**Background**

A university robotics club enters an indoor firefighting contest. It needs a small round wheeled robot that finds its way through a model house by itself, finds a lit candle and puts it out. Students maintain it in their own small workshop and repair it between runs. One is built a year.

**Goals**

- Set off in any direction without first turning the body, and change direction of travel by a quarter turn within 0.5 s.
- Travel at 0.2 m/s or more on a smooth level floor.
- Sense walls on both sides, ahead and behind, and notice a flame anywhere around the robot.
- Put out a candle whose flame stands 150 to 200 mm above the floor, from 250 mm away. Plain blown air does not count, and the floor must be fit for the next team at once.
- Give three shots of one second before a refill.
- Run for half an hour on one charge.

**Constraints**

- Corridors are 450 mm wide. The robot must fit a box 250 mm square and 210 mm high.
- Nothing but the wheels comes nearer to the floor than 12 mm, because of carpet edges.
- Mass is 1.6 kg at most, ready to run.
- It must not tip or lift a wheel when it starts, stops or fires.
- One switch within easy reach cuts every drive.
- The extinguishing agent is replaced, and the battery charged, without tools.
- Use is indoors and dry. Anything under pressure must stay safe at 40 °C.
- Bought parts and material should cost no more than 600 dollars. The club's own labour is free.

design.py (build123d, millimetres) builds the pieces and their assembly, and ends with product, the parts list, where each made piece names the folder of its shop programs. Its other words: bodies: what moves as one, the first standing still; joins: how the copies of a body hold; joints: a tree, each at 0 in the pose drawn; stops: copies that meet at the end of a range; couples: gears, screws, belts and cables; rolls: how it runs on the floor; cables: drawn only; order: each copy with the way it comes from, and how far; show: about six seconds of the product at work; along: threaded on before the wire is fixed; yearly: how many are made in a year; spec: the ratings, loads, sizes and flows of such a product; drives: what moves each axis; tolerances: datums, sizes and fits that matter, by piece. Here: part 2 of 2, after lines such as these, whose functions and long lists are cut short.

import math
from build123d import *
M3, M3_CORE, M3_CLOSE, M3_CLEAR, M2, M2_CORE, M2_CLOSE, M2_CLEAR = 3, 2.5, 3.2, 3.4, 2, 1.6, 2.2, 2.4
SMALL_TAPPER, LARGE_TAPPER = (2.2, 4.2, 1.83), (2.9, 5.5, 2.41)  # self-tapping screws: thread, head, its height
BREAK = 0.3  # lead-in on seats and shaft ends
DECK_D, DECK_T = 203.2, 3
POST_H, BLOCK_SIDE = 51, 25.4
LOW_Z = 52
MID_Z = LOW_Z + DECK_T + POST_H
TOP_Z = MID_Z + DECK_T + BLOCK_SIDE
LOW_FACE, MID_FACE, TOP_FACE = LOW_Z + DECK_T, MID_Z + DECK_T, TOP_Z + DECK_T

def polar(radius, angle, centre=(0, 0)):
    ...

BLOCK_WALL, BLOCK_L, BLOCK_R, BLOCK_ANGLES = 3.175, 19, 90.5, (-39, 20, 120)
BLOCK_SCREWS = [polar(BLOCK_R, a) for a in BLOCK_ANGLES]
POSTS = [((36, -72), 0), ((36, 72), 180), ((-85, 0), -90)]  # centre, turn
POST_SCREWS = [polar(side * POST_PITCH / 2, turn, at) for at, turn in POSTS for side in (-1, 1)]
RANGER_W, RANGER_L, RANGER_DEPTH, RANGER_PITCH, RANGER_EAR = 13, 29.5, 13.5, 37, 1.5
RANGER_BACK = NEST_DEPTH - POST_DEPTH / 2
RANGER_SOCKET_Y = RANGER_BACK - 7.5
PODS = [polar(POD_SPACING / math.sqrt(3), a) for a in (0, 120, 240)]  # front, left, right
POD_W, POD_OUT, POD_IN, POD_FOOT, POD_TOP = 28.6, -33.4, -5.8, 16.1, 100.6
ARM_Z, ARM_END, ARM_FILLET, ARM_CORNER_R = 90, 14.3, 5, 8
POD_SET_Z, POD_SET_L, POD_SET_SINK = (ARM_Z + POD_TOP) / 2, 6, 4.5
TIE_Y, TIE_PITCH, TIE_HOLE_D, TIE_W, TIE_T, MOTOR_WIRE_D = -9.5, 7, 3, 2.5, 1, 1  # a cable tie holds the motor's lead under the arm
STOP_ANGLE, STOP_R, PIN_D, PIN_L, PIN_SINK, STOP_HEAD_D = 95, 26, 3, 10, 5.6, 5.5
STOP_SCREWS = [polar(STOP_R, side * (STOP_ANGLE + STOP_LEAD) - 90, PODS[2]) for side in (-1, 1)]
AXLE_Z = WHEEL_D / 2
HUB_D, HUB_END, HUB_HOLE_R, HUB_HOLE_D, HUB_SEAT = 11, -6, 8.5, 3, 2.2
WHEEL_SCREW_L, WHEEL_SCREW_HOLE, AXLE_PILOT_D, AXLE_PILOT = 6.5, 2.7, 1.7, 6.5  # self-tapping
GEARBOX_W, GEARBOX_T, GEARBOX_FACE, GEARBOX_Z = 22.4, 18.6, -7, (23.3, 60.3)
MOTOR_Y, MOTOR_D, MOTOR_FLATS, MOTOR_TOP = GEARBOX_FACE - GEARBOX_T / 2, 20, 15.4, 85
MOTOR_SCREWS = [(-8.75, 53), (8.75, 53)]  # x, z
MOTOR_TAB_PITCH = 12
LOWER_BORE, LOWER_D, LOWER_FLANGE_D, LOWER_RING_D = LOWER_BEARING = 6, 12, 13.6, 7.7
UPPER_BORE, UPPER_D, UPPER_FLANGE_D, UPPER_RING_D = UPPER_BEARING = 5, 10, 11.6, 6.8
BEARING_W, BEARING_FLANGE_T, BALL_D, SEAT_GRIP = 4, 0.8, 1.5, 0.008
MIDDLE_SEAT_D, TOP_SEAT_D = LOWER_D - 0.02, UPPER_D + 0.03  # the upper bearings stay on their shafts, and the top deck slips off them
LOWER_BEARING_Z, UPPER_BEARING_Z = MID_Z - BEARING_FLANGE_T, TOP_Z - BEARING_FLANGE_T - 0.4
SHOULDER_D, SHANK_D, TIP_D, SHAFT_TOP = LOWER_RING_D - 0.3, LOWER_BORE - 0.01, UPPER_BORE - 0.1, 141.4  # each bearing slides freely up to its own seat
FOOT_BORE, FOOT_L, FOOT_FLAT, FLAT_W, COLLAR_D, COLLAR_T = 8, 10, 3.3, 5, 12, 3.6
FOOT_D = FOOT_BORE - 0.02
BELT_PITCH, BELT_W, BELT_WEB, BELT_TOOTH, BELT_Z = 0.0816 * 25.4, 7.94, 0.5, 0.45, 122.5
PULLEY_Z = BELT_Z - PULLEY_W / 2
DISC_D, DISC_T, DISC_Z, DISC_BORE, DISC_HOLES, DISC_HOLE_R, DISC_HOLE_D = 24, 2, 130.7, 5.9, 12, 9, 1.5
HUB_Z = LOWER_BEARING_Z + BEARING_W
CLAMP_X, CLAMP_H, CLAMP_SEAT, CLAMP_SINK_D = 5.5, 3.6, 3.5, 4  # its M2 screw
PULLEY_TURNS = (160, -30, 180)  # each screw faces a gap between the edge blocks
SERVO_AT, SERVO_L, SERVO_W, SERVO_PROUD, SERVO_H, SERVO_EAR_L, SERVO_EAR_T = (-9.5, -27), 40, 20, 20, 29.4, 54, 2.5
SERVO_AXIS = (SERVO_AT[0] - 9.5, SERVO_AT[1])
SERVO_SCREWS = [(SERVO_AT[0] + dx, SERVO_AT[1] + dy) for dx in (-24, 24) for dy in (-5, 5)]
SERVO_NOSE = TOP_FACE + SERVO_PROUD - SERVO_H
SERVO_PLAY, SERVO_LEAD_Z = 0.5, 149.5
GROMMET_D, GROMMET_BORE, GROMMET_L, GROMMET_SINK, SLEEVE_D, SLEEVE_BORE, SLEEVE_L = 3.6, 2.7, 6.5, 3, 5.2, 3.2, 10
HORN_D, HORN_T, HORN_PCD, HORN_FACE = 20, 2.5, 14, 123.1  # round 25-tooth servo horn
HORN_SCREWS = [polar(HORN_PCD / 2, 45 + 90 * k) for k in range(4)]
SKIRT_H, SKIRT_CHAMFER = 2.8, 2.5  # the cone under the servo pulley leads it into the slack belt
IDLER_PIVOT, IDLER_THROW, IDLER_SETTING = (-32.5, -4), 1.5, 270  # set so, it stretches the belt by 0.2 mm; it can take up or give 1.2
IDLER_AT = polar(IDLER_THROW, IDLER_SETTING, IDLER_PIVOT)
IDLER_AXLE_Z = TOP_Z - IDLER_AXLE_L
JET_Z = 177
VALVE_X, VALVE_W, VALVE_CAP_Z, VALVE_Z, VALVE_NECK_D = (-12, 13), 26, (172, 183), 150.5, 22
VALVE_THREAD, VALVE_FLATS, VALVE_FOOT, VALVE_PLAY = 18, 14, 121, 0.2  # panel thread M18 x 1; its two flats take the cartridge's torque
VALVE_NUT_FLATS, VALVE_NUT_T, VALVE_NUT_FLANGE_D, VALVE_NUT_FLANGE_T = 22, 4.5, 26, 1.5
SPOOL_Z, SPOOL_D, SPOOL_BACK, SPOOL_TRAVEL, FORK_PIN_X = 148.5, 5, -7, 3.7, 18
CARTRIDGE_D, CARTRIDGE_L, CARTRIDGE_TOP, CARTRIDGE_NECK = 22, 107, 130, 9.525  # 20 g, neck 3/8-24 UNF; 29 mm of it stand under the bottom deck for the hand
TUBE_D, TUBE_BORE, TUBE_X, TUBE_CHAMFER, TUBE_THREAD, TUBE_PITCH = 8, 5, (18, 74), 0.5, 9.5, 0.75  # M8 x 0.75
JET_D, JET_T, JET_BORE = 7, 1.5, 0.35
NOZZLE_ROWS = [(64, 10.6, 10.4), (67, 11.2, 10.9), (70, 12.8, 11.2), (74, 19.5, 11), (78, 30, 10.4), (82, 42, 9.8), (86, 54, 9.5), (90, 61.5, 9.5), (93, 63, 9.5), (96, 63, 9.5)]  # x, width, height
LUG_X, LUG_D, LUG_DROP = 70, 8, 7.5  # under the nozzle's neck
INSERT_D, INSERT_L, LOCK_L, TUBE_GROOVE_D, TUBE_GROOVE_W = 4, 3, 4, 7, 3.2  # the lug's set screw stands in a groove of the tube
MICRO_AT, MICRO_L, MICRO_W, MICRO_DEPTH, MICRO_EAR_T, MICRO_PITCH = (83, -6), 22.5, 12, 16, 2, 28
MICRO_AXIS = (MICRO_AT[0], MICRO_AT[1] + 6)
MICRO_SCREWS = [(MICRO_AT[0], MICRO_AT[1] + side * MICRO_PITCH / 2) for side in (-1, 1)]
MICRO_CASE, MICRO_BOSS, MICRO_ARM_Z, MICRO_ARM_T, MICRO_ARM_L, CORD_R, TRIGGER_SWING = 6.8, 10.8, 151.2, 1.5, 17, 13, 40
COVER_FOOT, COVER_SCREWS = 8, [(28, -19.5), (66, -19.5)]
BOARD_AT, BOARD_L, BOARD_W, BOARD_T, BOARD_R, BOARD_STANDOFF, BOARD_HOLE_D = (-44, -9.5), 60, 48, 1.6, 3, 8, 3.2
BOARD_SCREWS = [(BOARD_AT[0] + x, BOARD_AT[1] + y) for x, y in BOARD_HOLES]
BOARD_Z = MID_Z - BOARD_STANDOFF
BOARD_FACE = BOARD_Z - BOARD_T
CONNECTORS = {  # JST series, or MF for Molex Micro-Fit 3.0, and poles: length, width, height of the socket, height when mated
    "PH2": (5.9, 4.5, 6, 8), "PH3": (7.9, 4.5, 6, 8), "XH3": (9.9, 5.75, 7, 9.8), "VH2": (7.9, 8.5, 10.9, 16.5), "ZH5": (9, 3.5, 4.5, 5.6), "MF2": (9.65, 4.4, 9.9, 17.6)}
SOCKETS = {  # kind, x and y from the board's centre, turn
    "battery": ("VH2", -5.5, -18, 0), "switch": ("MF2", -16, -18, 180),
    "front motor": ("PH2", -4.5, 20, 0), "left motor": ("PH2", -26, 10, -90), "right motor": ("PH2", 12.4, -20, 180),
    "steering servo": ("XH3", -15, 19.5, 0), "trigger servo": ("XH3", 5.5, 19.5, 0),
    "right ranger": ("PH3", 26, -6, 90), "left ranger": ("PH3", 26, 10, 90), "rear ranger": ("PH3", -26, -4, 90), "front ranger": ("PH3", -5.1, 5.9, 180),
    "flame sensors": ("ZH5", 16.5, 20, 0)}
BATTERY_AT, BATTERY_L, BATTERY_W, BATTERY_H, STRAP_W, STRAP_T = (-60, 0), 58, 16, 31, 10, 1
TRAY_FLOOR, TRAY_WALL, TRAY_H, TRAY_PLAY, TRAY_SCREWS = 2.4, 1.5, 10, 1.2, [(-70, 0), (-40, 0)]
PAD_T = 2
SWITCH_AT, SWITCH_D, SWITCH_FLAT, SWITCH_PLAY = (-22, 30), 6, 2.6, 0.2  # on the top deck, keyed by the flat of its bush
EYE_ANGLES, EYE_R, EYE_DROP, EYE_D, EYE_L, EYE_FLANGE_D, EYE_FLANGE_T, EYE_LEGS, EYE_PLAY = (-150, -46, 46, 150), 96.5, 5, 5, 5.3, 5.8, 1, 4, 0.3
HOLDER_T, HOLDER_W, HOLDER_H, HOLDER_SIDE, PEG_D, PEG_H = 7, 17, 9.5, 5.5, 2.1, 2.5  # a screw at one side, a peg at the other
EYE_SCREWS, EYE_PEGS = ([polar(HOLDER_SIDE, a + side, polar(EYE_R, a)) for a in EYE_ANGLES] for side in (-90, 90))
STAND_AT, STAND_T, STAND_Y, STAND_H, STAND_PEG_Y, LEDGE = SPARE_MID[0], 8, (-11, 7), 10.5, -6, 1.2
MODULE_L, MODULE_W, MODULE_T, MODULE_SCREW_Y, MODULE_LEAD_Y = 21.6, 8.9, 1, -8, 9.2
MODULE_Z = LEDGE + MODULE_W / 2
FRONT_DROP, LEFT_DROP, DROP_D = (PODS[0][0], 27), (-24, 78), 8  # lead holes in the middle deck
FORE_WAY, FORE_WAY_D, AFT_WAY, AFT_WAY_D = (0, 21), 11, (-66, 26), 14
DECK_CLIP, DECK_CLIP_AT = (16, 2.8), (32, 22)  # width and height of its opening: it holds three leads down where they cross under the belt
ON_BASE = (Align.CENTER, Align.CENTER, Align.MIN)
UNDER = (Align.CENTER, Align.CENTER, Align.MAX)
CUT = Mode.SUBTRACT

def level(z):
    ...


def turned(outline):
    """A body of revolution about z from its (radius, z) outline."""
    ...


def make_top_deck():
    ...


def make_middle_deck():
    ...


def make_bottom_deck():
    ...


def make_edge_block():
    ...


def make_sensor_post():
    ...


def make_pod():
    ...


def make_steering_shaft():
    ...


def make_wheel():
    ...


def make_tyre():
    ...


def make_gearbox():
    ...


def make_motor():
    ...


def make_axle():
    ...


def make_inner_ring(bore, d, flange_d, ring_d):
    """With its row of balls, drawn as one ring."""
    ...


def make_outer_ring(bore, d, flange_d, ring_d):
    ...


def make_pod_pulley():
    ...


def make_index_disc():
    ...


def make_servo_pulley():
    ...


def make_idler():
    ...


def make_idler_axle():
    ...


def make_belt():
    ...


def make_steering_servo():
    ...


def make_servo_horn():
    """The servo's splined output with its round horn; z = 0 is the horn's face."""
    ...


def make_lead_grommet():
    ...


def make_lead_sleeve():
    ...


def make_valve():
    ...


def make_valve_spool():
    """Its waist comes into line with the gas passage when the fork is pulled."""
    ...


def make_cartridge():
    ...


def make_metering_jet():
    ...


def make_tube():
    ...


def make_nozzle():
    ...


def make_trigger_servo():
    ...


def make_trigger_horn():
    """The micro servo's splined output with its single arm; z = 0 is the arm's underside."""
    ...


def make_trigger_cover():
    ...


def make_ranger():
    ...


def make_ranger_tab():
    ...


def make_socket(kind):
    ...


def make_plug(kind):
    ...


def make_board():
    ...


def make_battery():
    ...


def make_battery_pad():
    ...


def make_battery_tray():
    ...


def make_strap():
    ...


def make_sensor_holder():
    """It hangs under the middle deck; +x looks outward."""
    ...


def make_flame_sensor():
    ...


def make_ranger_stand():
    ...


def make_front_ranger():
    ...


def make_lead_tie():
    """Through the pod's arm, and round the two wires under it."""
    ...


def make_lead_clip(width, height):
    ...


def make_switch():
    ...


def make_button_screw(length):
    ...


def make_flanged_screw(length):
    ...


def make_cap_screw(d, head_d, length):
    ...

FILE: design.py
def make_pan_screw(length):
    return turned([(0, -length), (1, -length), (1, 0), (2, 0), (2, 0.7), (1.2, 1.6), (0, 1.6)])


def make_tapping_screw(d, head_d, head_h, length):
    return turned([(0, -length), (0.1 * d, -length), (d / 2, 0.8 * d - length), (d / 2, 0), (head_d / 2, 0), (head_d / 2, 0.58 * head_h), (head_d / 3, head_h), (0, head_h)])


def make_sunk_screw(length):
    return turned([(0, -length), (1.5, -length), (1.5, -1.86), (3.36, 0), (0, 0)])


def make_set_screw(length):
    return turned([(0, -length), (1.15, -length), (1.5, 0.36 - length), (1.5, 0), (0, 0)])


def make_hexagon(flats, bore, height):
    with BuildPart() as nut:
        with BuildSketch():
            RegularPolygon(flats / 2, 6, major_radius=False)
            Circle(bore / 2, mode=CUT)
        extrude(amount=height)
    return nut.part


def make_lock_nut(flats, bore, height, overall):
    with BuildPart() as nut:
        add(make_hexagon(flats, bore, height))
        with BuildSketch(level(height)):
            Circle(0.47 * flats)
            Circle(bore / 2, mode=CUT)
        extrude(amount=overall - height)
    return nut.part


def make_valve_nut():
    with BuildPart() as nut:
        add(make_hexagon(VALVE_NUT_FLATS, VALVE_THREAD, VALVE_NUT_T))
        Cylinder(VALVE_NUT_FLANGE_D / 2, VALVE_NUT_FLANGE_T, align=ON_BASE)
        Hole(VALVE_THREAD / 2)
    return nut.part


def make_stop_pin():
    with BuildPart() as pin:
        Cylinder(PIN_D / 2, PIN_L, align=ON_BASE)
        chamfer(pin.edges().filter_by(GeomType.CIRCLE), BREAK)
    return pin.part


def make_insert():
    with BuildPart() as insert:
        Cylinder(INSERT_D / 2, INSERT_L, align=UNDER)
        Hole(M3 / 2)
    return insert.part


# ---------------------------------------------------------------- Places

FLIP, TO_LEFT, TO_FRONT, TO_BACK = Rot(180, 0, 0), Rot(-90, 0, 0), Rot(0, 90, 0), Rot(0, -90, 0)
POD_PLACES = [Pos(*at) for at in PODS]
WHEEL_PLACES = [pod * Pos(0, 0, AXLE_Z) * TO_LEFT for pod in POD_PLACES]
POST_PLACES = [Pos(*at, LOW_FACE + POST_H / 2) * Rot(0, 0, turn) for at, turn in POSTS]
BLOCK_PLACES = [Rot(0, 0, a) * Pos(BLOCK_R, 0, MID_FACE + BLOCK_SIDE / 2) for a in BLOCK_ANGLES]
PULLEY_PLACES = [Pos(*at, HUB_Z) * Rot(0, 0, turn) for at, turn in zip(PODS, PULLEY_TURNS)]
RANGER_SOCKET = Pos(RANGER_W / 2, RANGER_SOCKET_Y, 0) * TO_FRONT * Rot(0, 0, 180)
HOLDER_PLACES = [Rot(0, 0, a) * Pos(EYE_R, 0, MID_Z) for a in EYE_ANGLES]
EYE_PLACES = [holder * Pos(HOLDER_T / 2 - EYE_L, 0, -EYE_DROP) * TO_FRONT for holder in HOLDER_PLACES]
MODULE_PLACE = Pos(*STAND_AT, MID_FACE) * Pos(STAND_T / 2, 0, MODULE_Z)
BATTERY_PLACE = Pos(*BATTERY_AT, LOW_Z) * FLIP
SERVO_LEAD = Pos(SERVO_AT[0] - SERVO_L / 2, SERVO_AT[1], SERVO_LEAD_Z) * TO_BACK
HORN_SCREW_PLACES = [(SERVO_AXIS[0] + x, SERVO_AXIS[1] + y) for x, y in HORN_SCREWS]


def from_above(places, z):
    return [Pos(x, y, z) for x, y in places]


def from_below(places, z):
    return [Pos(x, y, z) * FLIP for x, y in places]


def socket_at(use):
    return BOARD_AT[0] + SOCKETS[use][1], BOARD_AT[1] + SOCKETS[use][2]


def socket_places(kind):
    return [Pos(*socket_at(use), BOARD_FACE) * FLIP * Rot(0, 0, turn) for use, (k, _, _, turn) in SOCKETS.items() if k == kind]


if __name__ == "__main__":
    block, post, pod, shaft, wheel, tyre = make_edge_block(), make_sensor_post(), make_pod(), make_steering_shaft(), make_wheel(), make_tyre()
    gearbox, motor, axle, tie, pulley = make_gearbox(), make_motor(), make_axle(), make_lead_tie(), make_pod_pulley()
    lower_inner, lower_outer, upper_inner, upper_outer = (make(*sizes) for sizes in (LOWER_BEARING, UPPER_BEARING) for make in (make_inner_ring, make_outer_ring))
    ranger, ranger_tab, holder, eye, standoff = make_ranger(), make_ranger_tab(), make_sensor_holder(), make_flame_sensor(), make_hexagon(5.5, M3, BOARD_STANDOFF)
    socket, plug = {k: make_socket(k) for k in CONNECTORS}, {k: make_plug(k) for k in CONNECTORS}
    screw, flanged = {n: make_button_screw(n) for n in (6, 10, 25)}, {n: make_flanged_screw(n) for n in (6, 10, 35)}
    wheel_screw, holder_screw = make_tapping_screw(*SMALL_TAPPER, WHEEL_SCREW_L), make_tapping_screw(*SMALL_TAPPER, 9.5)
    nut, lock_nut, small_nut = make_hexagon(5.5, M3, 2.4), make_lock_nut(5.5, M3, 2.4, 4), make_lock_nut(4, 2, 1.6, 2.2)
    pan_screw, sunk_screw, long_set = make_pan_screw(8), make_sunk_screw(8), make_set_screw(POD_SET_L)
    clamp_screw, stop_screw = make_cap_screw(M2, 3.8, 8), make_cap_screw(M3, STOP_HEAD_D, 8)
    assembly = Compound(children=[
        Pos(0, 0, MID_Z) * make_middle_deck(),  # Middle deck-1
        Pos(0, 0, TOP_Z) * make_top_deck(),  # Top deck-1
        Pos(0, 0, LOW_Z) * make_bottom_deck(),  # Bottom deck-1
        *[place * block for place in BLOCK_PLACES],  # Edge block
        *[place * post for place in POST_PLACES],  # Sensor post
        *[place * flanged[6] for place in from_below(BLOCK_SCREWS, MID_Z) + from_above(BLOCK_SCREWS, TOP_FACE)],  # Block screw
        *[place * flanged[6] for place in from_above(POST_SCREWS, MID_FACE) + from_below(POST_SCREWS, LOW_Z)],  # Post screw
        *[place * pod for place in POD_PLACES],  # Pod
        *[place * gearbox for place in POD_PLACES],  # Gearbox
        *[place * motor for place in POD_PLACES],  # Wheel motor
        *[place * Pos(x, GEARBOX_FACE, z) * TO_LEFT * screw[25] for place in POD_PLACES for x, z in MOTOR_SCREWS],  # Motor screw
        *[place * tie for place in POD_PLACES],  # Motor lead tie
        Pos(*DECK_CLIP_AT, MID_FACE) * make_lead_clip(*DECK_CLIP),  # Deck lead clip-1
        *[place * axle for place in WHEEL_PLACES],  # Axle
        *[place * wheel for place in WHEEL_PLACES],  # Wheel
        *[place * tyre for place in WHEEL_PLACES],  # Tyre
        *[place * Pos(0, 0, HUB_SEAT) * wheel_screw for place in WHEEL_PLACES],  # Wheel screw
        *[place * Pos(0, 0, POD_TOP) * shaft for place in POD_PLACES],  # Steering shaft
        *[place * Pos(0, FOOT_FLAT + POD_SET_L, POD_SET_Z) * TO_LEFT * long_set for place in POD_PLACES],  # Pod set screw
        POD_PLACES[2] * Pos(0, -STOP_R, POD_TOP - PIN_SINK) * make_stop_pin(),  # Stop pin-1
        *[place * stop_screw for place in from_below(STOP_SCREWS, MID_Z)],  # Stop screw
        *[place * lock_nut for place in from_above(STOP_SCREWS, MID_FACE)],  # Stop nut
        *[place * upper_inner for place in from_above(PODS, UPPER_BEARING_Z)],  # Bearing inner ring
        *[place * upper_outer for place in from_above(PODS, UPPER_BEARING_Z)],  # Bearing outer ring
        *[place * lower_inner for place in from_above(PODS, LOWER_BEARING_Z)],  # Lower bearing inner ring
        *[place * lower_outer for place in from_above(PODS, LOWER_BEARING_Z)],  # Lower bearing outer ring
        *[place * pulley for place in PULLEY_PLACES],  # Pod pulley
        *[place * Pos(CLAMP_X, CLAMP_SEAT, CLAMP_H) * TO_LEFT * clamp_screw for place in PULLEY_PLACES],  # Pulley clamp screw
        Pos(*PODS[2], DISC_Z) * make_index_disc(),  # Index disc-1
        Pos(0, 0, BELT_Z - BELT_W / 2) * make_belt(),  # Belt-1
        Pos(*IDLER_AT, IDLER_AXLE_Z) * Rot(0, 0, IDLER_SETTING) * make_idler_axle(),  # Idler axle-1
        Pos(*IDLER_AT, PULLEY_Z) * make_idler(),  # Idler-1
        Pos(*IDLER_PIVOT, TOP_FACE) * flanged[35],  # Idler screw-1
        make_steering_servo(),  # Steering servo-1
        Pos(*SERVO_AXIS, HORN_FACE) * make_servo_horn(),  # Servo horn-1
        Pos(*SERVO_AXIS, HORN_FACE) * FLIP * screw[6],  # Horn screw-1
        Pos(*SERVO_AXIS, PULLEY_Z) * make_servo_pulley(),  # Servo pulley-1
        *[place * screw[10] for place in from_below(HORN_SCREW_PLACES, PULLEY_Z - SKIRT_H)],  # Pulley screw
        *[place * flanged[10] for place in from_above(SERVO_SCREWS, TOP_FACE)],  # Servo screw
        *[place * lock_nut for place in from_below(SERVO_SCREWS, TOP_Z - SERVO_EAR_T)],  # Servo nut
        SERVO_LEAD * make_lead_grommet(),  # Lead grommet-1
        SERVO_LEAD * Pos(0, 0, GROMMET_L) * make_lead_sleeve(),  # Lead sleeve-1
        make_valve(),  # Valve-1
        Pos(0, 0, SPOOL_Z) * make_valve_spool(),  # Valve spool-1
        Pos(0, 0, TOP_Z) * FLIP * make_valve_nut(),  # Valve nut-1
        Pos(0, 0, CARTRIDGE_TOP) * make_cartridge(),  # Gas cartridge-1
        Pos(TUBE_X[0] - JET_T, 0, JET_Z) * TO_FRONT * make_metering_jet(),  # Metering jet-1
        Pos(TUBE_X[0], 0, JET_Z) * TO_FRONT * make_tube(),  # Tube-1
        Pos(0, 0, JET_Z) * make_nozzle(),  # Nozzle-1
        Pos(LUG_X, 0, JET_Z - LUG_DROP) * FLIP * make_insert(),  # Nozzle insert-1
        Pos(LUG_X, 0, JET_Z - TUBE_GROOVE_D / 2 - LOCK_L) * FLIP * make_set_screw(LOCK_L),  # Nozzle set screw-1
        make_trigger_servo(),  # Trigger servo-1
        Pos(*MICRO_AXIS, MICRO_ARM_Z) * make_trigger_horn(),  # Trigger horn-1
        *[place * pan_screw for place in from_above(MICRO_SCREWS, TOP_FACE + MICRO_EAR_T)],  # Trigger screw
        *[place * small_nut for place in from_below(MICRO_SCREWS, TOP_Z)],  # Trigger nut
        make_trigger_cover(),  # Trigger cover-1
        *[place * holder_screw for place in from_below(COVER_SCREWS, TOP_Z)],  # Cover screw
        *[place * ranger for place in POST_PLACES],  # Range sensor
        *[place * ranger_tab for place in POST_PLACES],  # Ranger tab
        *[place * RANGER_SOCKET * socket["PH3"] for place in POST_PLACES],  # Ranger socket
        *[place * Pos(0, RANGER_BACK - RANGER_EAR, side * RANGER_PITCH / 2) * Rot(90, 0, 0) * screw[6] for place in POST_PLACES for side in (-1, 1)],  # Ranger screw
        *[place * holder for place in HOLDER_PLACES],  # Sensor holder
        *[place * eye for place in EYE_PLACES],  # Flame sensor
        *[place * holder_screw for place in from_above(EYE_SCREWS, MID_FACE)],  # Holder screw
        Pos(*STAND_AT, MID_FACE) * make_ranger_stand(),  # Ranger stand-1
        Pos(*STAND_AT, MID_Z) * FLIP * make_tapping_screw(*LARGE_TAPPER, 9.5),  # Stand screw-1
        MODULE_PLACE * make_front_ranger(),  # Front ranger-1
        MODULE_PLACE * Pos(MODULE_T, MODULE_SCREW_Y, 0) * TO_FRONT * wheel_screw,  # Module screw-1
        Pos(*BOARD_AT, BOARD_Z) * FLIP * make_board(),  # Controller board-1
        *[place * standoff for place in from_above(BOARD_SCREWS, BOARD_Z)],  # Board standoff
        *[place * flanged[6] for place in from_above(BOARD_SCREWS, MID_FACE) + from_below(BOARD_SCREWS, BOARD_FACE)],  # Board screw
        *[place * socket["VH2"] for place in socket_places("VH2")],  # Power socket
        *[place * socket["MF2"] for place in socket_places("MF2")],  # Switch socket
        *[place * socket["PH2"] for place in socket_places("PH2")],  # Motor socket
        *[place * socket["XH3"] for place in socket_places("XH3")],  # Servo socket
        *[place * socket["PH3"] for place in socket_places("PH3")],  # Sensor socket
        *[place * socket["ZH5"] for place in socket_places("ZH5")],  # Flame socket
        *[place * plug["VH2"] for place in socket_places("VH2")],  # Power plug
        *[place * plug["MF2"] for place in socket_places("MF2")],  # Switch plug
        *[place * plug["PH2"] for place in socket_places("PH2")],  # Motor plug
        *[place * plug["XH3"] for place in socket_places("XH3")],  # Servo plug
        *[place * plug["PH3"] for place in socket_places("PH3") + [p * RANGER_SOCKET for p in POST_PLACES]],  # Sensor plug
        *[place * plug["ZH5"] for place in socket_places("ZH5")],  # Flame plug
        BATTERY_PLACE * make_battery_tray(),  # Battery tray-1
        *[place * sunk_screw for place in from_below(TRAY_SCREWS, LOW_Z - TRAY_FLOOR + 0.04)],  # Tray screw
        *[place * nut for place in from_above(TRAY_SCREWS, LOW_FACE)],  # Tray nut
        BATTERY_PLACE * Pos(0, 0, TRAY_FLOOR) * make_battery_pad(),  # Battery pad-1
        BATTERY_PLACE * Pos(0, 0, TRAY_FLOOR + PAD_T) * make_battery(),  # Battery-1
        BATTERY_PLACE * make_strap(),  # Battery strap-1
        Pos(*SWITCH_AT, TOP_FACE) * make_switch(),  # Stop switch-1
        Pos(*SWITCH_AT, TOP_FACE) * make_hexagon(10, SWITCH_D, 3),  # Switch nut-1
    ])


# ---------------------------------------------------------------- Product

def copies(name, *numbers):
    """copies("Pod", 3) names Pod-1 to Pod-3; copies("Screw", 4, 6) names Screw-4 to Screw-6."""
    first, last = numbers if len(numbers) == 2 else (1, *numbers)
    return [f"{name}-{n}" for n in range(first, last + 1)]


def made(folder, material, finish, **more):
    return {"folder": folder, "material": material, "finish": finish, **more}


def bought(name, finish, material, grams, *threads):
    return {"bought": name, "finish": finish, "material": material, "grams": grams, **({"threads": list(threads)} if threads else {})}


def thread(male, d, pitch, start, end):
    return {"male": male, "d": d, "pitch": pitch, "from": list(start), "to": list(end)}


def tapped(start, end):
    return thread(False, M3, 0.5, start, end)


def flanged_screw(length, finish="zinc steel"):
    return bought(f"flanged button head screw M3 x {length}, ISO 7380-2", finish, "steel", round(0.35 + 0.045 * length, 1), thread(True, M3, 0.5, (0, 0, 0), (0, 0, -length)))


def put(names, way=None, travel=30, **more):
    return {"put": [names] if isinstance(names, str) else names, **({"from": list(way), "travel": travel} if way else {}), **more}


def lead(cores, d, plug, z, *corners, aside=0):
    """Wires side by side along straight legs through the corners, then at height z to under their plug on the board, and up into it.

    aside: how far from the plug's middle, along its row.
    """
    kind, _, _, turn = SOCKETS[plug]
    end = polar(aside, turn, socket_at(plug))
    points = [Vector(c) for c in (*corners, (*end, z), (*end, BOARD_FACE - CONNECTORS[kind][3]))]
    ways = [(b - a).normalized() for a, b in zip(points, points[1:])]
    rows = [Vector(polar(d + 0.05, turn))]  # from one wire to the next, on each leg
    for after, before in zip(ways[::-1], ways[-2::-1]):
        rows.insert(0, rows[0] - (after + before) * rows[0].dot(before) / (1 + after.dot(before)))
    through = [(points[0], 0)]
    for leg, corner in enumerate(points[1:-1], 1):
        back = (3 + cores / 2) * d * math.tan(math.radians(ways[leg - 1].get_angle(ways[leg])) / 2)
        through += [(corner - ways[leg - 1] * back, leg - 1), (corner + ways[leg] * back, leg)][:1 + (back > 0.1)]
    through.append((points[-1], -1))
    return [{"d": d, "finish": LEAD, "through": [["frame", [round(v, 2) for v in at + rows[leg] * (k - (cores - 1) / 2)], [round(v, 3) for v in ways[leg]]] for at, leg in through]}
            for k in range(cores)]


def ranger_lead(post, plug, z, *corners):
    mouth = [(POST_PLACES[post] * RANGER_SOCKET * Pos(0, 0, CONNECTORS["PH3"][3] + out)).position for out in (0, 8)]
    return lead(3, 0.8, plug, z, *mouth, *corners)


def eye_lead(eye, aside, z, *corners):
    legs = [(EYE_PLACES[eye] * Pos(0, 0, -EYE_LEGS - back)).position for back in (0, 6)]
    return lead(2, 0.6, "flame sensors", z, *legs, *corners, aside=aside)


def bight(at):
    """The foot of a motor lead's slack, from which it rises at that place."""
    return (at[0], at[1] - 4.5, BIGHT_Z), (*at, BIGHT_Z)


def motor_lead(pod, z, *corners):
    """From the motor's two tabs through the tie, then in a slack bight across the swivel axis, toward the side that the pod never sweeps."""
    (x, y), body = PODS[pod], f"{SIDES[pod]} pod"
    wires = lead(2, MOTOR_WIRE_D, f"{SIDES[pod]} motor", z, *corners)
    for side, wire in zip((-1, 1), sorted(wires, key=lambda w: w["through"][0][1][0])):
        tab, tied = (x + side * MOTOR_TAB_PITCH / 2, y + MOTOR_Y, MOTOR_TOP + 2.5), (x + side * 0.55, y + TIE_Y, ARM_Z - MOTOR_WIRE_D / 2)
        wire["through"][:0] = [[body, [round(v, 2) for v in tab], [-0.7 * side, 0.4, 0.6]], [body, [round(v, 2) for v in tied], LEFT]]
    return wires


def pod_steps(n):
    return [put(f"Pod-{n}"), *[put("Stop pin-1", UP, 10)] * (n == 3), put([f"Gearbox-{n}", f"Wheel motor-{n}", f"Axle-{n}"], LEFT, 50), put(copies("Motor screw", 2 * n - 1, 2 * n), LEFT),
            put(f"Motor lead tie-{n}", in_place="threaded"),
            {"group": f"wheel {n}", "steps": [put(f"Wheel-{n}"), put(f"Tyre-{n}", LEFT, 15)]}, put(f"@wheel {n}", LEFT), put(f"Wheel screw-{n}", LEFT)]


def eye_steps(n):
    return [put(f"Sensor holder-{n}"), put(f"Flame sensor-{n}", (*polar(1, EYE_ANGLES[n - 1] + 180), 0), 10)]


def post_steps(n):
    out, aside = ((*polar(1, POSTS[n - 1][1] + a), 0) for a in (-90, 0))
    return [put(f"Sensor post-{n}"), put([f"Range sensor-{n}", f"Ranger tab-{n}", f"Ranger socket-{n}"], out), put(copies("Ranger screw", 2 * n - 1, 2 * n), out),
            put(f"Sensor plug-{n + 4}", aside, 10)]


def bearings(name):
    return copies(f"{name} inner ring", 3) + copies(f"{name} outer ring", 3)


UP, DOWN, LEFT, AHEAD, BEHIND = (0, 0, 1), (0, 0, -1), (0, 1, 0), (1, 0, 0), (-1, 0, 0)
SIDES = ("front", "left", "right")
LEAD, BIGHT_Z, RUN_Z, RANGER_Z = "#b4b6ba plastic", 80, MID_FACE + 4, LOW_FACE + POST_H / 2
CLEAR, PALE_BLUE = "clear", "#9aa0c6 paint"
GEARMOTOR = "right-angle DC gear motor 143:1, 6 V, 78 rpm, 0.37 N m stall, 0.7 A, with 100 nF suppression capacitor"
SERVO = "low-profile metal-gear servo 40 x 20 x 29 with potentiometer and round horn, 6 V, 0.6 N m, 1.5 A"
MICRO = "metal-gear micro servo 23 x 12 x 29 with potentiometer and horn, 6 V, 0.22 N m, 0.7 A"
VALVE = "CO2 cartridge valve, 200 bar, with burst disc, pull to open, spring return"  # a full cartridge reaches 125 bar at 40 C
RANGER = "Sharp GP2Y0A41SK0F infrared range sensor, 40 to 300 mm, 5 V, 12 mA"
BEARING, MAIN_BEARING = "flanged ball bearing MF105ZZ 5 x 10 x 4", "flanged ball bearing MF126ZZ 6 x 12 x 4"
SHORT_SCREW = {"bought": "ISO7380 M3x6", "finish": "zinc steel"}

product = {
    "name": "A three-wheeled synchro-drive firefighting robot",
    "yearly": 1,
    "pieces": {
        "Top deck": made("top_deck", "acrylic", CLEAR),
        "Middle deck": made("middle_deck", "acrylic", CLEAR),
        "Bottom deck": made("bottom_deck", "acrylic", CLEAR),
        "Edge block": made("edge_block", "aluminium 6061-T6", "aluminium"),
        "Sensor post": made("sensor_post", "aluminium 6061-T6", "#8b8c90 anodised aluminium"),
        "Pod": made("pod", "aluminium 6061-T6", "#5a5b5e anodised aluminium"),
        "Steering shaft": made("steering_shaft", "aluminium 7075-T6", "aluminium"),
        "Pod pulley": made("pod_pulley", "brass C360", "brass"),
        "Index disc": made("index_disc", "acetal (POM)", "white plastic"),
        "Servo pulley": made("servo_pulley", "acetal (POM)", "black plastic"),
        "Idler": made("idler", "acetal (POM)", "black plastic"),
        "Idler axle": made("idler_axle", "brass C360", "brass"),
        "Wheel": made("wheel", "PA12", "#3d3a8e plastic"),
        "Metering jet": made("metering_jet", "brass C360", "brass"),
        "Tube": made("tube", "aluminium 6061-T6", "aluminium", threads=[thread(True, TUBE_D, TUBE_PITCH, (0, 0, 0), (0, 0, TUBE_THREAD))]),
        "Nozzle": made("nozzle", "PA12", "#cfcfd2 plastic"),
        "Trigger cover": made("trigger_cover", "PA12", "#cfcfd2 plastic"),
        "Battery tray": made("battery_tray", "PA12", "#cfcfd2 plastic"),
        "Sensor holder": made("sensor_holder", "PA12", "#cfcfd2 plastic"),
        "Ranger stand": made("ranger_stand", "PA12", "#cfcfd2 plastic"),
        "Controller board": made("controller_board", "FR4", "white plastic"),
        "Gearbox": bought(GEARMOTOR, "white plastic", "ABS", 13),
        "Wheel motor": bought(GEARMOTOR, "#c2a45a paint", "steel", 18),
        "Axle": bought(GEARMOTOR, "white plastic", "acetal (POM)", 1),
        "Tyre": bought("O-ring 52 x 7, NBR 70, stretched 5% onto its rim", "black rubber", "rubber NBR", 9),  # drawn at its fitted size
        "Bearing inner ring": bought(BEARING, "steel", "steel", 0.4),
        "Bearing outer ring": bought(BEARING, "steel", "steel", 1),
        "Lower bearing inner ring": bought(MAIN_BEARING, "steel", "steel", 0.5),
        "Lower bearing outer ring": bought(MAIN_BEARING, "steel", "steel", 1.4),
        "Belt": bought("double-sided timing belt 40 DP, 2.07 mm pitch, 174 teeth, 7.94 wide", "#3a3a3c rubber", "rubber", 4),
        "Steering servo": bought(SERVO, "#2c2c2e plastic", "ABS", 42),
        "Servo horn": bought(SERVO, "aluminium", "aluminium", 4, tapped((0, 0, 0), (0, 0, 7.5)), *[tapped((x, y, 0), (x, y, HORN_T)) for x, y in HORN_SCREWS]),
        "Lead grommet": bought(SERVO, "black rubber", "rubber", 0.1),
        "Lead sleeve": bought("cable sleeve 5 x 10", "#d8d238 rubber", "rubber", 0.2),
        "Trigger servo": bought(MICRO, "#6d7496 plastic", "PC", 12),
        "Trigger horn": bought(MICRO, "#4d5168 plastic", "PA6", 1),
        "Valve": bought(VALVE, PALE_BLUE, "aluminium", 58, thread(True, VALVE_THREAD, 1, (0, 0, TOP_Z), (0, 0, VALVE_FOOT)),
                        thread(False, CARTRIDGE_NECK, 25.4 / 24, (0, 0, VALVE_FOOT), (0, 0, CARTRIDGE_TOP)),
                        thread(False, TUBE_D, TUBE_PITCH, (TUBE_X[0] + TUBE_D, 0, JET_Z), (TUBE_X[0], 0, JET_Z))),
        "Valve spool": bought(VALVE, "#565d7a paint", "stainless steel", 3),
        "Valve nut": bought("flanged panel nut M18 x 1, 22 across flats", "aluminium", "aluminium", 3, thread(False, VALVE_THREAD, 1, (0, 0, 0), (0, 0, VALVE_NUT_T))),
        "Gas cartridge": bought("CO2 cartridge 20 g, 3/8-24 UNF", "copper", "steel", 73, thread(True, CARTRIDGE_NECK, 25.4 / 24, (0, 0, 0), (0, 0, -11))),
        "Range sensor": bought(RANGER, "black plastic", "ABS", 3),
        "Ranger tab": bought(RANGER, "#4f8a56 plastic", "FR4", 0.3),
        "Ranger socket": bought(RANGER, "white plastic", "PA6", 0.2),
        "Flame sensor": bought("flat-top infrared phototransistor 5 mm, 940 nm, 150 degrees wide", "black plastic", "epoxy", 0.2),
        "Front ranger": bought("time-of-flight distance sensor module 22 x 9, pulse-width output, 40 to 1300 mm, 5 V, 30 mA", "#4f8a56 plastic", "FR4", 0.4),
        "Battery": bought("lithium-polymer battery 3S 11.1 V 0.65 Ah with protection, thermistor and a charging and balancing socket", "#b9bbc0 plastic", "plastic", 59),
        "Battery pad": bought("self-adhesive rubber pad 58 x 16 x 2", "#8b8c90 rubber", "rubber", 2),
        "Battery strap": bought("hook-and-loop strap 10 wide", "#8b8c90 fabric", "fabric", 1),
        "Motor lead tie": bought("cable tie 2.5 wide", "black plastic", "PA6", 0.2),
        "Deck lead clip": bought("self-adhesive flat wire clip, 16 mm", "white plastic", "PA6", 0.4),
        "Stop switch": bought("miniature toggle switch, 6 A, M6 x 0.75 bush with a flat", "steel", "steel", 4, thread(True, SWITCH_D, 0.75, (0, 0, 5), (0, 0, -DECK_T))),
        "Switch nut": {"bought": "ISO4035 M6x0.75"},
        "Power socket": bought("JST B2P-VH socket, 10 A", "white plastic", "PA6", 0.7),
        "Power plug": bought("JST VHR-2N plug, 10 A", "white plastic", "PA6", 1),
        "Switch socket": bought("Molex Micro-Fit 3.0 socket 43650-0215, 2 poles, 7 A", "black plastic", "LCP", 0.6),
        "Switch plug": bought("Molex Micro-Fit 3.0 plug 43645-0200, 2 poles, 7 A", "black plastic", "PA6", 0.6),
        "Motor socket": bought("JST B2B-PH socket, 2 A", "white plastic", "PA6", 0.1),
        "Motor plug": bought("JST PHR-2 plug, 2 A", "white plastic", "PA6", 0.1),
        "Servo socket": bought("JST B3B-XH socket, 3 A", "white plastic", "PA6", 0.3),
        "Servo plug": bought("JST XHP-3 plug, 3 A", "white plastic", "PA6", 0.3),
        "Sensor socket": bought("JST B3B-PH socket, 2 A", "white plastic", "PA6", 0.2),
        "Sensor plug": bought("JST PHR-3 plug, 2 A", "white plastic", "PA6", 0.2),
        "Flame socket": bought("JST B5B-ZR socket, 1 A", "white plastic", "PA6", 0.1),
        "Flame plug": bought("JST ZHR-5 plug, 1 A", "white plastic", "PA6", 0.1),
        "Board standoff": bought("hexagon standoff M3 x 8, female", "aluminium", "aluminium", 0.4, tapped((0, 0, 0), (0, 0, BOARD_STANDOFF))),
        # Screws that bear on acrylic have flanged heads and are drawn to 0.15 N m, which is 9 MPa; they, the motor screws and the set screws take a locking compound that is safe for plastics
        **{name: flanged_screw(6) for name in ("Block screw", "Post screw", "Board screw")},
        "Servo screw": flanged_screw(10, "blackened steel"),
        "Idler screw": flanged_screw(35),
        "Horn screw": SHORT_SCREW,
        "Ranger screw": {**SHORT_SCREW, "finish": "blackened steel"},
        **{name: {"bought": "TAPPING 2.2x6.5"} for name in ("Wheel screw", "Module screw")},
        **{name: {"bought": "TAPPING 2.2x9.5"} for name in ("Holder screw", "Cover screw")},
        "Stand screw": {"bought": "TAPPING 2.9x9.5"},
        "Pulley screw": {"bought": "ISO7380 M3x10"},
        "Motor screw": {"bought": "ISO7380 M3x25", "finish": "blackened steel"},
        "Tray screw": bought("nylon countersunk screw M3 x 8", "white plastic", "PA6", 0.1, thread(True, M3, 0.5, (0, 0, -2), (0, 0, -8))),
        "Trigger screw": {"bought": "ISO7045 M2x8"},
        "Pod set screw": {"bought": "ISO4026 M3x6"},
        "Nozzle set screw": {"bought": "ISO4026 M3x4"},
        "Nozzle insert": {"bought": "INSERT M3x3"},
        "Pulley clamp screw": {"bought": "ISO4762 M2x8"},
        "Stop screw": {"bought": "ISO4762 M3x8"},
        "Stop pin": {"bought": "ISO2338 3x10"},
        **{name: {"bought": "ISO10511 M3"} for name in ("Servo nut", "Stop nut")},
        "Tray nut": {"bought": "ISO4032 M3"},
        "Trigger nut": {"bought": "ISO10511 M2"},
    },
    "bodies": {
        "frame": ["Middle deck-1"],
        **{f"{side} pod": [f"{name}-{n}" for name in ("Pod", "Gearbox", "Wheel motor", "Motor lead tie", "Steering shaft", "Pod set screw", "Bearing inner ring", "Lower bearing inner ring", "Pod pulley", "Pulley clamp screw")]
           + copies("Motor screw", 2 * n - 1, 2 * n) + ["Index disc-1", "Stop pin-1"] * (side == "right") for n, side in enumerate(SIDES, 1)},
        **{f"{side} wheel": [f"{name}-{n}" for name in ("Wheel", "Tyre", "Axle", "Wheel screw")] for n, side in enumerate(SIDES, 1)},
        "servo output": ["Servo horn-1", "Horn screw-1", "Servo pulley-1", *copies("Pulley screw", 4)],
        "idler": ["Idler-1"],
        "trigger horn": ["Trigger horn-1"],
        "spool": ["Valve spool-1"],
    },
    "joins": [
        *[[f"{name} inner ring-{n}", f"Steering shaft-{n}", "press"] for n in (1, 2, 3) for name in ("Lower bearing", "Bearing")],
        *[[f"Lower bearing outer ring-{n}", "Middle deck-1", "press"] for n in (1, 2, 3)],
        *[[f"Pod pulley-{n}", f"Steering shaft-{n}", "clamp"] for n in (1, 2, 3)],
        *[[f"Wheel-{n}", f"Axle-{n}", "press"] for n in (1, 2, 3)],
        *[[f"Tyre-{n}", f"Wheel-{n}", "press"] for n in (1, 2, 3)],  # held in its groove by its own stretch
        ["Index disc-1", "Steering shaft-3", "press"],
        ["Stop pin-1", "Pod-3", "press"],
        ["Nozzle-1", "Tube-1", "glue"],  # bedded in silicone, which seals and stays soft in the cold; the set screw holds it
        ["Nozzle insert-1", "Nozzle-1", "press"],
        *[[f"Flame sensor-{n}", f"Sensor holder-{n}", "glue"] for n in (1, 2, 3, 4)],
        ["Lead sleeve-1", "Lead grommet-1", "press"],
        *[[f"Motor lead tie-{n}", f"Pod-{n}", "tie"] for n in (1, 2, 3)],
        ["Deck lead clip-1", "Middle deck-1", "glue"],
        ["Battery pad-1", "Battery tray-1", "glue"],
        ["Battery strap-1", "Battery-1", "tie"],  # a hook-and-loop strap round the battery and the tray's floor
        # Plugs hold by their detents, those of battery and switch by a latch; all come out by hand
        *[pair for use, count in (("Power", 1), ("Switch", 1), ("Motor", 3), ("Servo", 2), ("Sensor", 4), ("Flame", 1)) for n in range(1, count + 1)
          for pair in ([f"{use} socket-{n}", "Controller board-1", "solder"], [f"{use} plug-{n}", f"{use} socket-{n}", "press"])],
        *[[f"Sensor plug-{n + 4}", f"Ranger socket-{n}", "press"] for n in (1, 2, 3)],
    ],

    "joints": [
        {"name": "steering", "type": "hinge", "on": "frame", "moves": "front pod", "at": [*PODS[0], BELT_Z], "axis": UP, "range": [-STOP_ANGLE, STOP_ANGLE]},
        *[{"name": f"{side} swivel", "type": "hinge", "on": "frame", "moves": f"{side} pod", "at": [*at, BELT_Z], "axis": UP, "range": [-STOP_ANGLE, STOP_ANGLE]} for side, at in zip(SIDES[1:], PODS[1:])],
        *[{"name": f"{side} wheel", "type": "hinge", "on": f"{side} pod", "moves": f"{side} wheel", "at": [*at, AXLE_Z], "axis": LEFT} for side, at in zip(SIDES, PODS)],
        {"name": "servo output", "type": "hinge", "on": "frame", "moves": "servo output", "at": [*SERVO_AXIS, SERVO_NOSE], "axis": UP},
        {"name": "idler", "type": "hinge", "on": "frame", "moves": "idler", "at": [*IDLER_AT, BELT_Z], "axis": UP},
        {"name": "trigger", "type": "hinge", "on": "frame", "moves": "trigger horn", "at": [*MICRO_AXIS, MICRO_ARM_Z], "axis": UP, "range": [0, TRIGGER_SWING]},
        {"name": "valve", "type": "slide", "on": "frame", "moves": "spool", "at": [0, 0, SPOOL_Z], "axis": AHEAD, "range": [0, SPOOL_TRAVEL]},
    ],
    "stops": [{"joint": "steering", "at": side * STOP_ANGLE, "between": ["Stop pin-1", f"Stop screw-{n}"]} for n, side in enumerate((-1, 1), 1)],
    # The servo output drives the belt, and the belt all three pods at three times its angle; here all follow the front pod
    "couples": [
        {"follows": "servo output", "drive": "steering", "between": ["Servo pulley-1", "Pod pulley-1"], "belt": "Belt-1"},
        *[{"follows": f"{side} swivel", "drive": "steering", "between": [f"Pod pulley-{n}", "Pod pulley-1"], "belt": "Belt-1"} for n, side in enumerate(SIDES[1:], 2)],
        {"follows": "idler", "drive": "steering", "between": ["Idler-1", "Pod pulley-1"], "belt": "Belt-1", "crossed": True},
        # The horn starts in line with the cord, so the spool moves slowly at first and reaches the same end
        {"follows": "valve", "drive": "trigger", "ratio": SPOOL_TRAVEL / TRIGGER_SWING, "cable": True},
    ],
    "rolls": {"along": AHEAD, "wheels": [[f"{side} wheel", f"Tyre-{n}"] for n, side in enumerate(SIDES, 1)]},
    # The controller steers to 90 degrees each way, at full speed by 300 degrees/s at most, and ramps the wheels at 1.5 m/s2. Together that is 2.1 m/s2; a wheel would lift at 2.5
    "drives": [
        {"joint": "steering", "by": ["Steering servo-1", "Servo horn-1"], "rated": 0.08, "peak": 0.19, "speed": 600},  # after the belt, for the three pods together; speed with the tyres scrubbing
        *[{"joint": f"{side} wheel", "by": [f"Gearbox-{n}", f"Axle-{n}"], "rated": 0.1, "peak": 0.37, "speed": 468} for n, side in enumerate(SIDES, 1)],
        {"joint": "trigger", "by": ["Trigger servo-1", "Trigger horn-1"], "rated": 0.08, "peak": 0.22, "speed": 600},
    ],
    # Rails. VBAT: battery, 11.1 V, 3 A at most, through the 5 A fuse and the stop switch, which cuts every drive.
    #        +6V: converter U2, 5 A, for the motors (3 x 0.7 A stalled) and the servos (1.5 A and 0.7 A).  +5V: converter U3, 2 A, for logic and sensors (0.1 A).
    # Battery: J1 (JST VH), stop switch: J2 (Micro-Fit), each by two 20 AWG wires.
    # Front, left and right wheel motor: bridges U4, U5, U6 (1.8 A, they brake by shorting) at J3, J4, J5, each by two 26 AWG silicone wires of 0.05 mm strands.
    # Steering and trigger servo: timer outputs of U1 at J6 and J7, each by its three wires; their potentiometers are inside them.
    # Right, left and rear ranger: analogue inputs of U1 at J8 to J10. Front ranger: a pulse input of U1 at J13. Each by three 28 AWG wires.
    # Four flame sensors: J11, each by two 32 AWG wires. U1 powers them in turn, and their returns are spliced to one pole, an analogue input.
    # The wires of a lead are drawn side by side up to the back of its plug, without their fan to the contacts
    "cables": [
        *motor_lead(0, 79, *bight(FRONT_DROP), (*FRONT_DROP, RUN_Z), (*FORE_WAY, RUN_Z), (*FORE_WAY, 79), (-16, 12.5, 79)),
        *motor_lead(1, 80, (PODS[1][0], LEFT_DROP[1] - 5, BIGHT_Z), (*LEFT_DROP, BIGHT_Z), (*LEFT_DROP, RUN_Z), (-27, 67, RUN_Z), (-44, 60, RUN_Z), (AFT_WAY[0] - 3, AFT_WAY[1] + 2, RUN_Z), (AFT_WAY[0] - 3, AFT_WAY[1] + 2, 80)),
        *motor_lead(2, BIGHT_Z, bight(socket_at("right motor"))[0]),
        *lead(3, 0.8, "steering servo", 80, (SERVO_LEAD * Pos(0, 0, -GROMMET_SINK)).position, (-53, SERVO_AT[1], SERVO_LEAD_Z), (-57, -14, TOP_FACE + 2), (-60, 12, TOP_FACE + 2),
              (-62.5, 28.5, TOP_FACE + 3), (-62.5, 28.5, 80)),
        *lead(3, 0.8, "trigger servo", 81.5, (MICRO_AT[0], MICRO_AT[1] + MICRO_L / 2, 124), (MICRO_AT[0], 11, 124), (70, 14, RUN_Z), (FORE_WAY[0] + 1, FORE_WAY[1] - 3, RUN_Z),
              (FORE_WAY[0] + 1, FORE_WAY[1] - 3, 81.5), (-14, 13.5, 81.5), (-30, 13, 81.5)),
        *lead(3, 0.8, "front ranger", 76.5, (MODULE_PLACE * Pos(0, MODULE_LEAD_Y, 0)).position, (82, MODULE_LEAD_Y, MID_FACE + MODULE_Z), (72, 21, RUN_Z + 3), (52, 29.5, RUN_Z + 3), (40, 28, RUN_Z),
              (FORE_WAY[0], FORE_WAY[1] + 3, RUN_Z), (FORE_WAY[0], FORE_WAY[1] + 3, 76.5), (-14, 13, 76.5), (-36, 13, 76.5)),
        *eye_lead(0, -2.25, 74, (-74, -36, 74), (-66, -18, 74)),
        *eye_lead(1, 0.75, 74, (18, -34, 74), (-12, -12, 74)),
        *eye_lead(2, 2.25, 74, (10, 20, 74), (-10, 13, 74)),
        *eye_lead(3, -0.75, 72, (-72, 22, 72), (-60, 13, 72)),
        *ranger_lead(0, "right ranger", RANGER_Z, (58.5, -54, RANGER_Z), (10, -26, RANGER_Z)),
        *ranger_lead(1, "left ranger", 83.5, (14, 30, RANGER_Z), (9, 14, 83.5), (-8, 13.5, 83.5)),
        *ranger_lead(2, "rear ranger", RANGER_Z, (-72, -24, RANGER_Z)),
        *lead(2, 1.8, "battery", 70, (-49.5, -BATTERY_W / 2, 32), (-49.5, -16, 32), (-49.5, -16, 57)),
        *lead(2, 1.8, "switch", 66, (*SWITCH_AT, TOP_Z - 15.1), (*SWITCH_AT, 111.5), (AFT_WAY[0], AFT_WAY[1] - 3, 111.5), (AFT_WAY[0], AFT_WAY[1] - 3, 66)),
        {"d": 0.4, "finish": "#cfcfd2 fabric", "through": [["trigger horn", [MICRO_AXIS[0] - CORD_R, MICRO_AXIS[1], MICRO_ARM_Z], [-1, 0, -0.1]], ["spool", [FORK_PIN_X + 0.6, 0, SPOOL_Z], BEHIND]]},
    ],
    "order": [
        put("Middle deck-1"),
        # Each lower bearing is pressed into the bare deck by its flange; its shaft follows, with a sleeve backing the inner ring from above
        put(bearings("Lower bearing"), DOWN), put(copies("Steering shaft", 3), DOWN, 45),
        put(copies("Edge block", 3), UP), put(copies("Block screw", 3), DOWN),
        *[step for n in (1, 2, 3, 4) for step in ({"group": f"eye {n}", "steps": eye_steps(n)}, put(f"@eye {n}", DOWN))], put(copies("Holder screw", 4), UP),
        {"group": "front ranger", "steps": [put("Ranger stand-1"), put("Front ranger-1", AHEAD), put("Module screw-1", AHEAD)]}, put("@front ranger", UP), put("Stand screw-1", DOWN),
        put(copies("Board standoff", 4), DOWN), put(copies("Board screw", 4), UP),
        put(copies("Stop screw", 2), DOWN), put(copies("Stop nut", 2), UP), put("Deck lead clip-1", UP),
        *[step for n in (1, 2, 3) for step in ({"group": f"post {n}", "steps": post_steps(n)}, put(f"@post {n}", DOWN))], put(copies("Post screw", 6), UP),
        *[step for n in (3, 1, 2) for step in ({"group": f"pod {n}", "steps": pod_steps(n)}, put(f"@pod {n}", DOWN, 60), put(f"Pod set screw-{n}", LEFT))],
        put(copies("Pod pulley", 3), UP, 40),
        put("Belt-1", in_place="wound"), put("Index disc-1", UP), put(bearings("Bearing"), UP),
        {"group": "servo", "steps": [put(["Steering servo-1", "Servo horn-1", "Lead grommet-1"]), put("Horn screw-1", DOWN)]},
        {"group": "nozzle", "steps": [put("Nozzle-1"), put("Nozzle insert-1", DOWN, 10)]},
        {"group": "extinguisher", "steps": [put(["Valve-1", "Valve spool-1"]), put("Metering jet-1", AHEAD), put("Tube-1", AHEAD), put("@nozzle", AHEAD), put("Nozzle set screw-1", DOWN, 10)]},
        {"group": "top deck", "steps": [
            put("Top deck-1"), put("@servo", DOWN, 40), put(copies("Servo screw", 4), UP), put(copies("Servo nut", 4), DOWN), put("Servo pulley-1", DOWN), put(copies("Pulley screw", 4), DOWN),
            put("Lead sleeve-1", BEHIND), put("Stop switch-1", DOWN), put("Switch nut-1", UP),
            put(["Trigger servo-1", "Trigger horn-1"], UP), put(copies("Trigger screw", 2), UP), put(copies("Trigger nut", 2), DOWN),
            put("@extinguisher", UP, 40), put("Valve nut-1", DOWN),
            # The cover comes in from the right between trigger horn and nozzle, and then down
            put("Trigger cover-1", path=[[0, 0, 12.3], [0, -90, 0]]), put(copies("Cover screw", 2), DOWN)]},
        # The top deck comes down a little aside, until the servo pulley is under the index disc, and then slips over the upper bearings
        put("@top deck", path=[[0, 0, 3.2], [1.3, 1.3, 0], [0, 0, 40]]), put(copies("Block screw", 4, 6), UP),
        {"group": "tensioner", "steps": [put("Idler axle-1"), put("Idler-1", UP)]}, put("@tensioner", BEHIND, 80), put("Idler screw-1", UP, 40),
        # The pulleys are clamped last, with the belt tensioned, the servo centred and a rod in each pod
        *[put(f"Pulley clamp screw-{n}", (*polar(1, turn + 90), 0), 10) for n, turn in enumerate(PULLEY_TURNS, 1)],
        # Board, bottom deck, battery and cartridge go in past the finished drive, and come out the same way
        {"group": "board", "steps": [put("Controller board-1"), put(["Power socket-1", "Switch socket-1", "Flame socket-1"] + copies("Motor socket", 3) + copies("Servo socket", 2) + copies("Sensor socket", 4), DOWN)]},
        put("@board", DOWN, 110), put(copies("Board screw", 5, 8), DOWN),
        put(["Switch plug-1", "Flame plug-1"] + copies("Motor plug", 3) + copies("Servo plug", 2) + copies("Sensor plug", 4), DOWN),
        {"group": "bottom deck", "steps": [put("Bottom deck-1"), put("Battery tray-1", DOWN), put(copies("Tray screw", 2), DOWN), put(copies("Tray nut", 2), UP), put("Battery pad-1", DOWN)]},
        put("@bottom deck", DOWN, 70), put(copies("Post screw", 7, 12), DOWN),
        put("Battery-1", DOWN, 50), put("Battery strap-1", in_place="threaded"), put("Power plug-1", DOWN, 12),
        put("Gas cartridge-1", DOWN, 130),
    ],
    "show": [
        {"move": {"roll": 200}, "seconds": 1.3},
        {"move": {"steering": 90}, "seconds": 0.8},
        {"move": {"steering": -90}, "seconds": 1.2},
        {"move": {"steering": 0}, "seconds": 0.7},
        {"move": {"roll": 320}, "seconds": 1},
        {"move": {"trigger": TRIGGER_SWING}, "seconds": 0.6},
        {"move": {"trigger": 0}, "seconds": 0.5},
    ],
    "tolerances": {
        "Steering shaft": {"general": "ISO 2768-fH", "features": [
            {"at": [FOOT_D / 2, 0, -1.5], "size": "h7"},
            {"at": [(LOWER_BORE + SEAT_GRIP) / 2, 0, LOWER_BEARING_Z + BEARING_W / 2 - POD_TOP], "size": [-SEAT_GRIP, 0.001], "ra": 0.8},
            {"at": [SHANK_D / 2, 0, BELT_Z - POD_TOP], "size": "h7"},
            {"at": [(UPPER_BORE + SEAT_GRIP) / 2, 0, UPPER_BEARING_Z + BEARING_W / 2 - POD_TOP], "size": [-SEAT_GRIP, 0], "ra": 0.8}]},
        "Pod": {"general": "ISO 2768-mK", "features": [{"at": [0, 0, POD_TOP - 2], "d": FOOT_BORE, "size": "H7"}]},
        "Pod pulley": {"general": "ISO 2768-fH", "features": [{"at": [0, 0, BELT_Z - HUB_Z], "d": LOWER_BORE, "size": "H7"}]},
        **{deck: {"general": "ISO 2768-mK", "features": [{"at": [*at, DECK_T / 2], "d": d, "size": "JS8", "position": 0.05} for at in PODS]}
           for deck, d in (("Top deck", TOP_SEAT_D), ("Middle deck", MIDDLE_SEAT_D))},
    },
    "spec": {
        "size": [DECK_D, DECK_D, VALVE_CAP_Z[1]],
        "grams": 1400,
        "volts": 11.1, "watts": 7, "run_hours": 0.5,
        "flows": [{"of": "carbon dioxide", "bar": 57, "in": [0, 0, CARTRIDGE_TOP + 2], "out": [NOZZLE_ROWS[-1][0] - 2, 0, JET_Z], "open": {"trigger": TRIGGER_SWING}, "shut": {"trigger": 0}, "bore": JET_BORE}],
    },
}
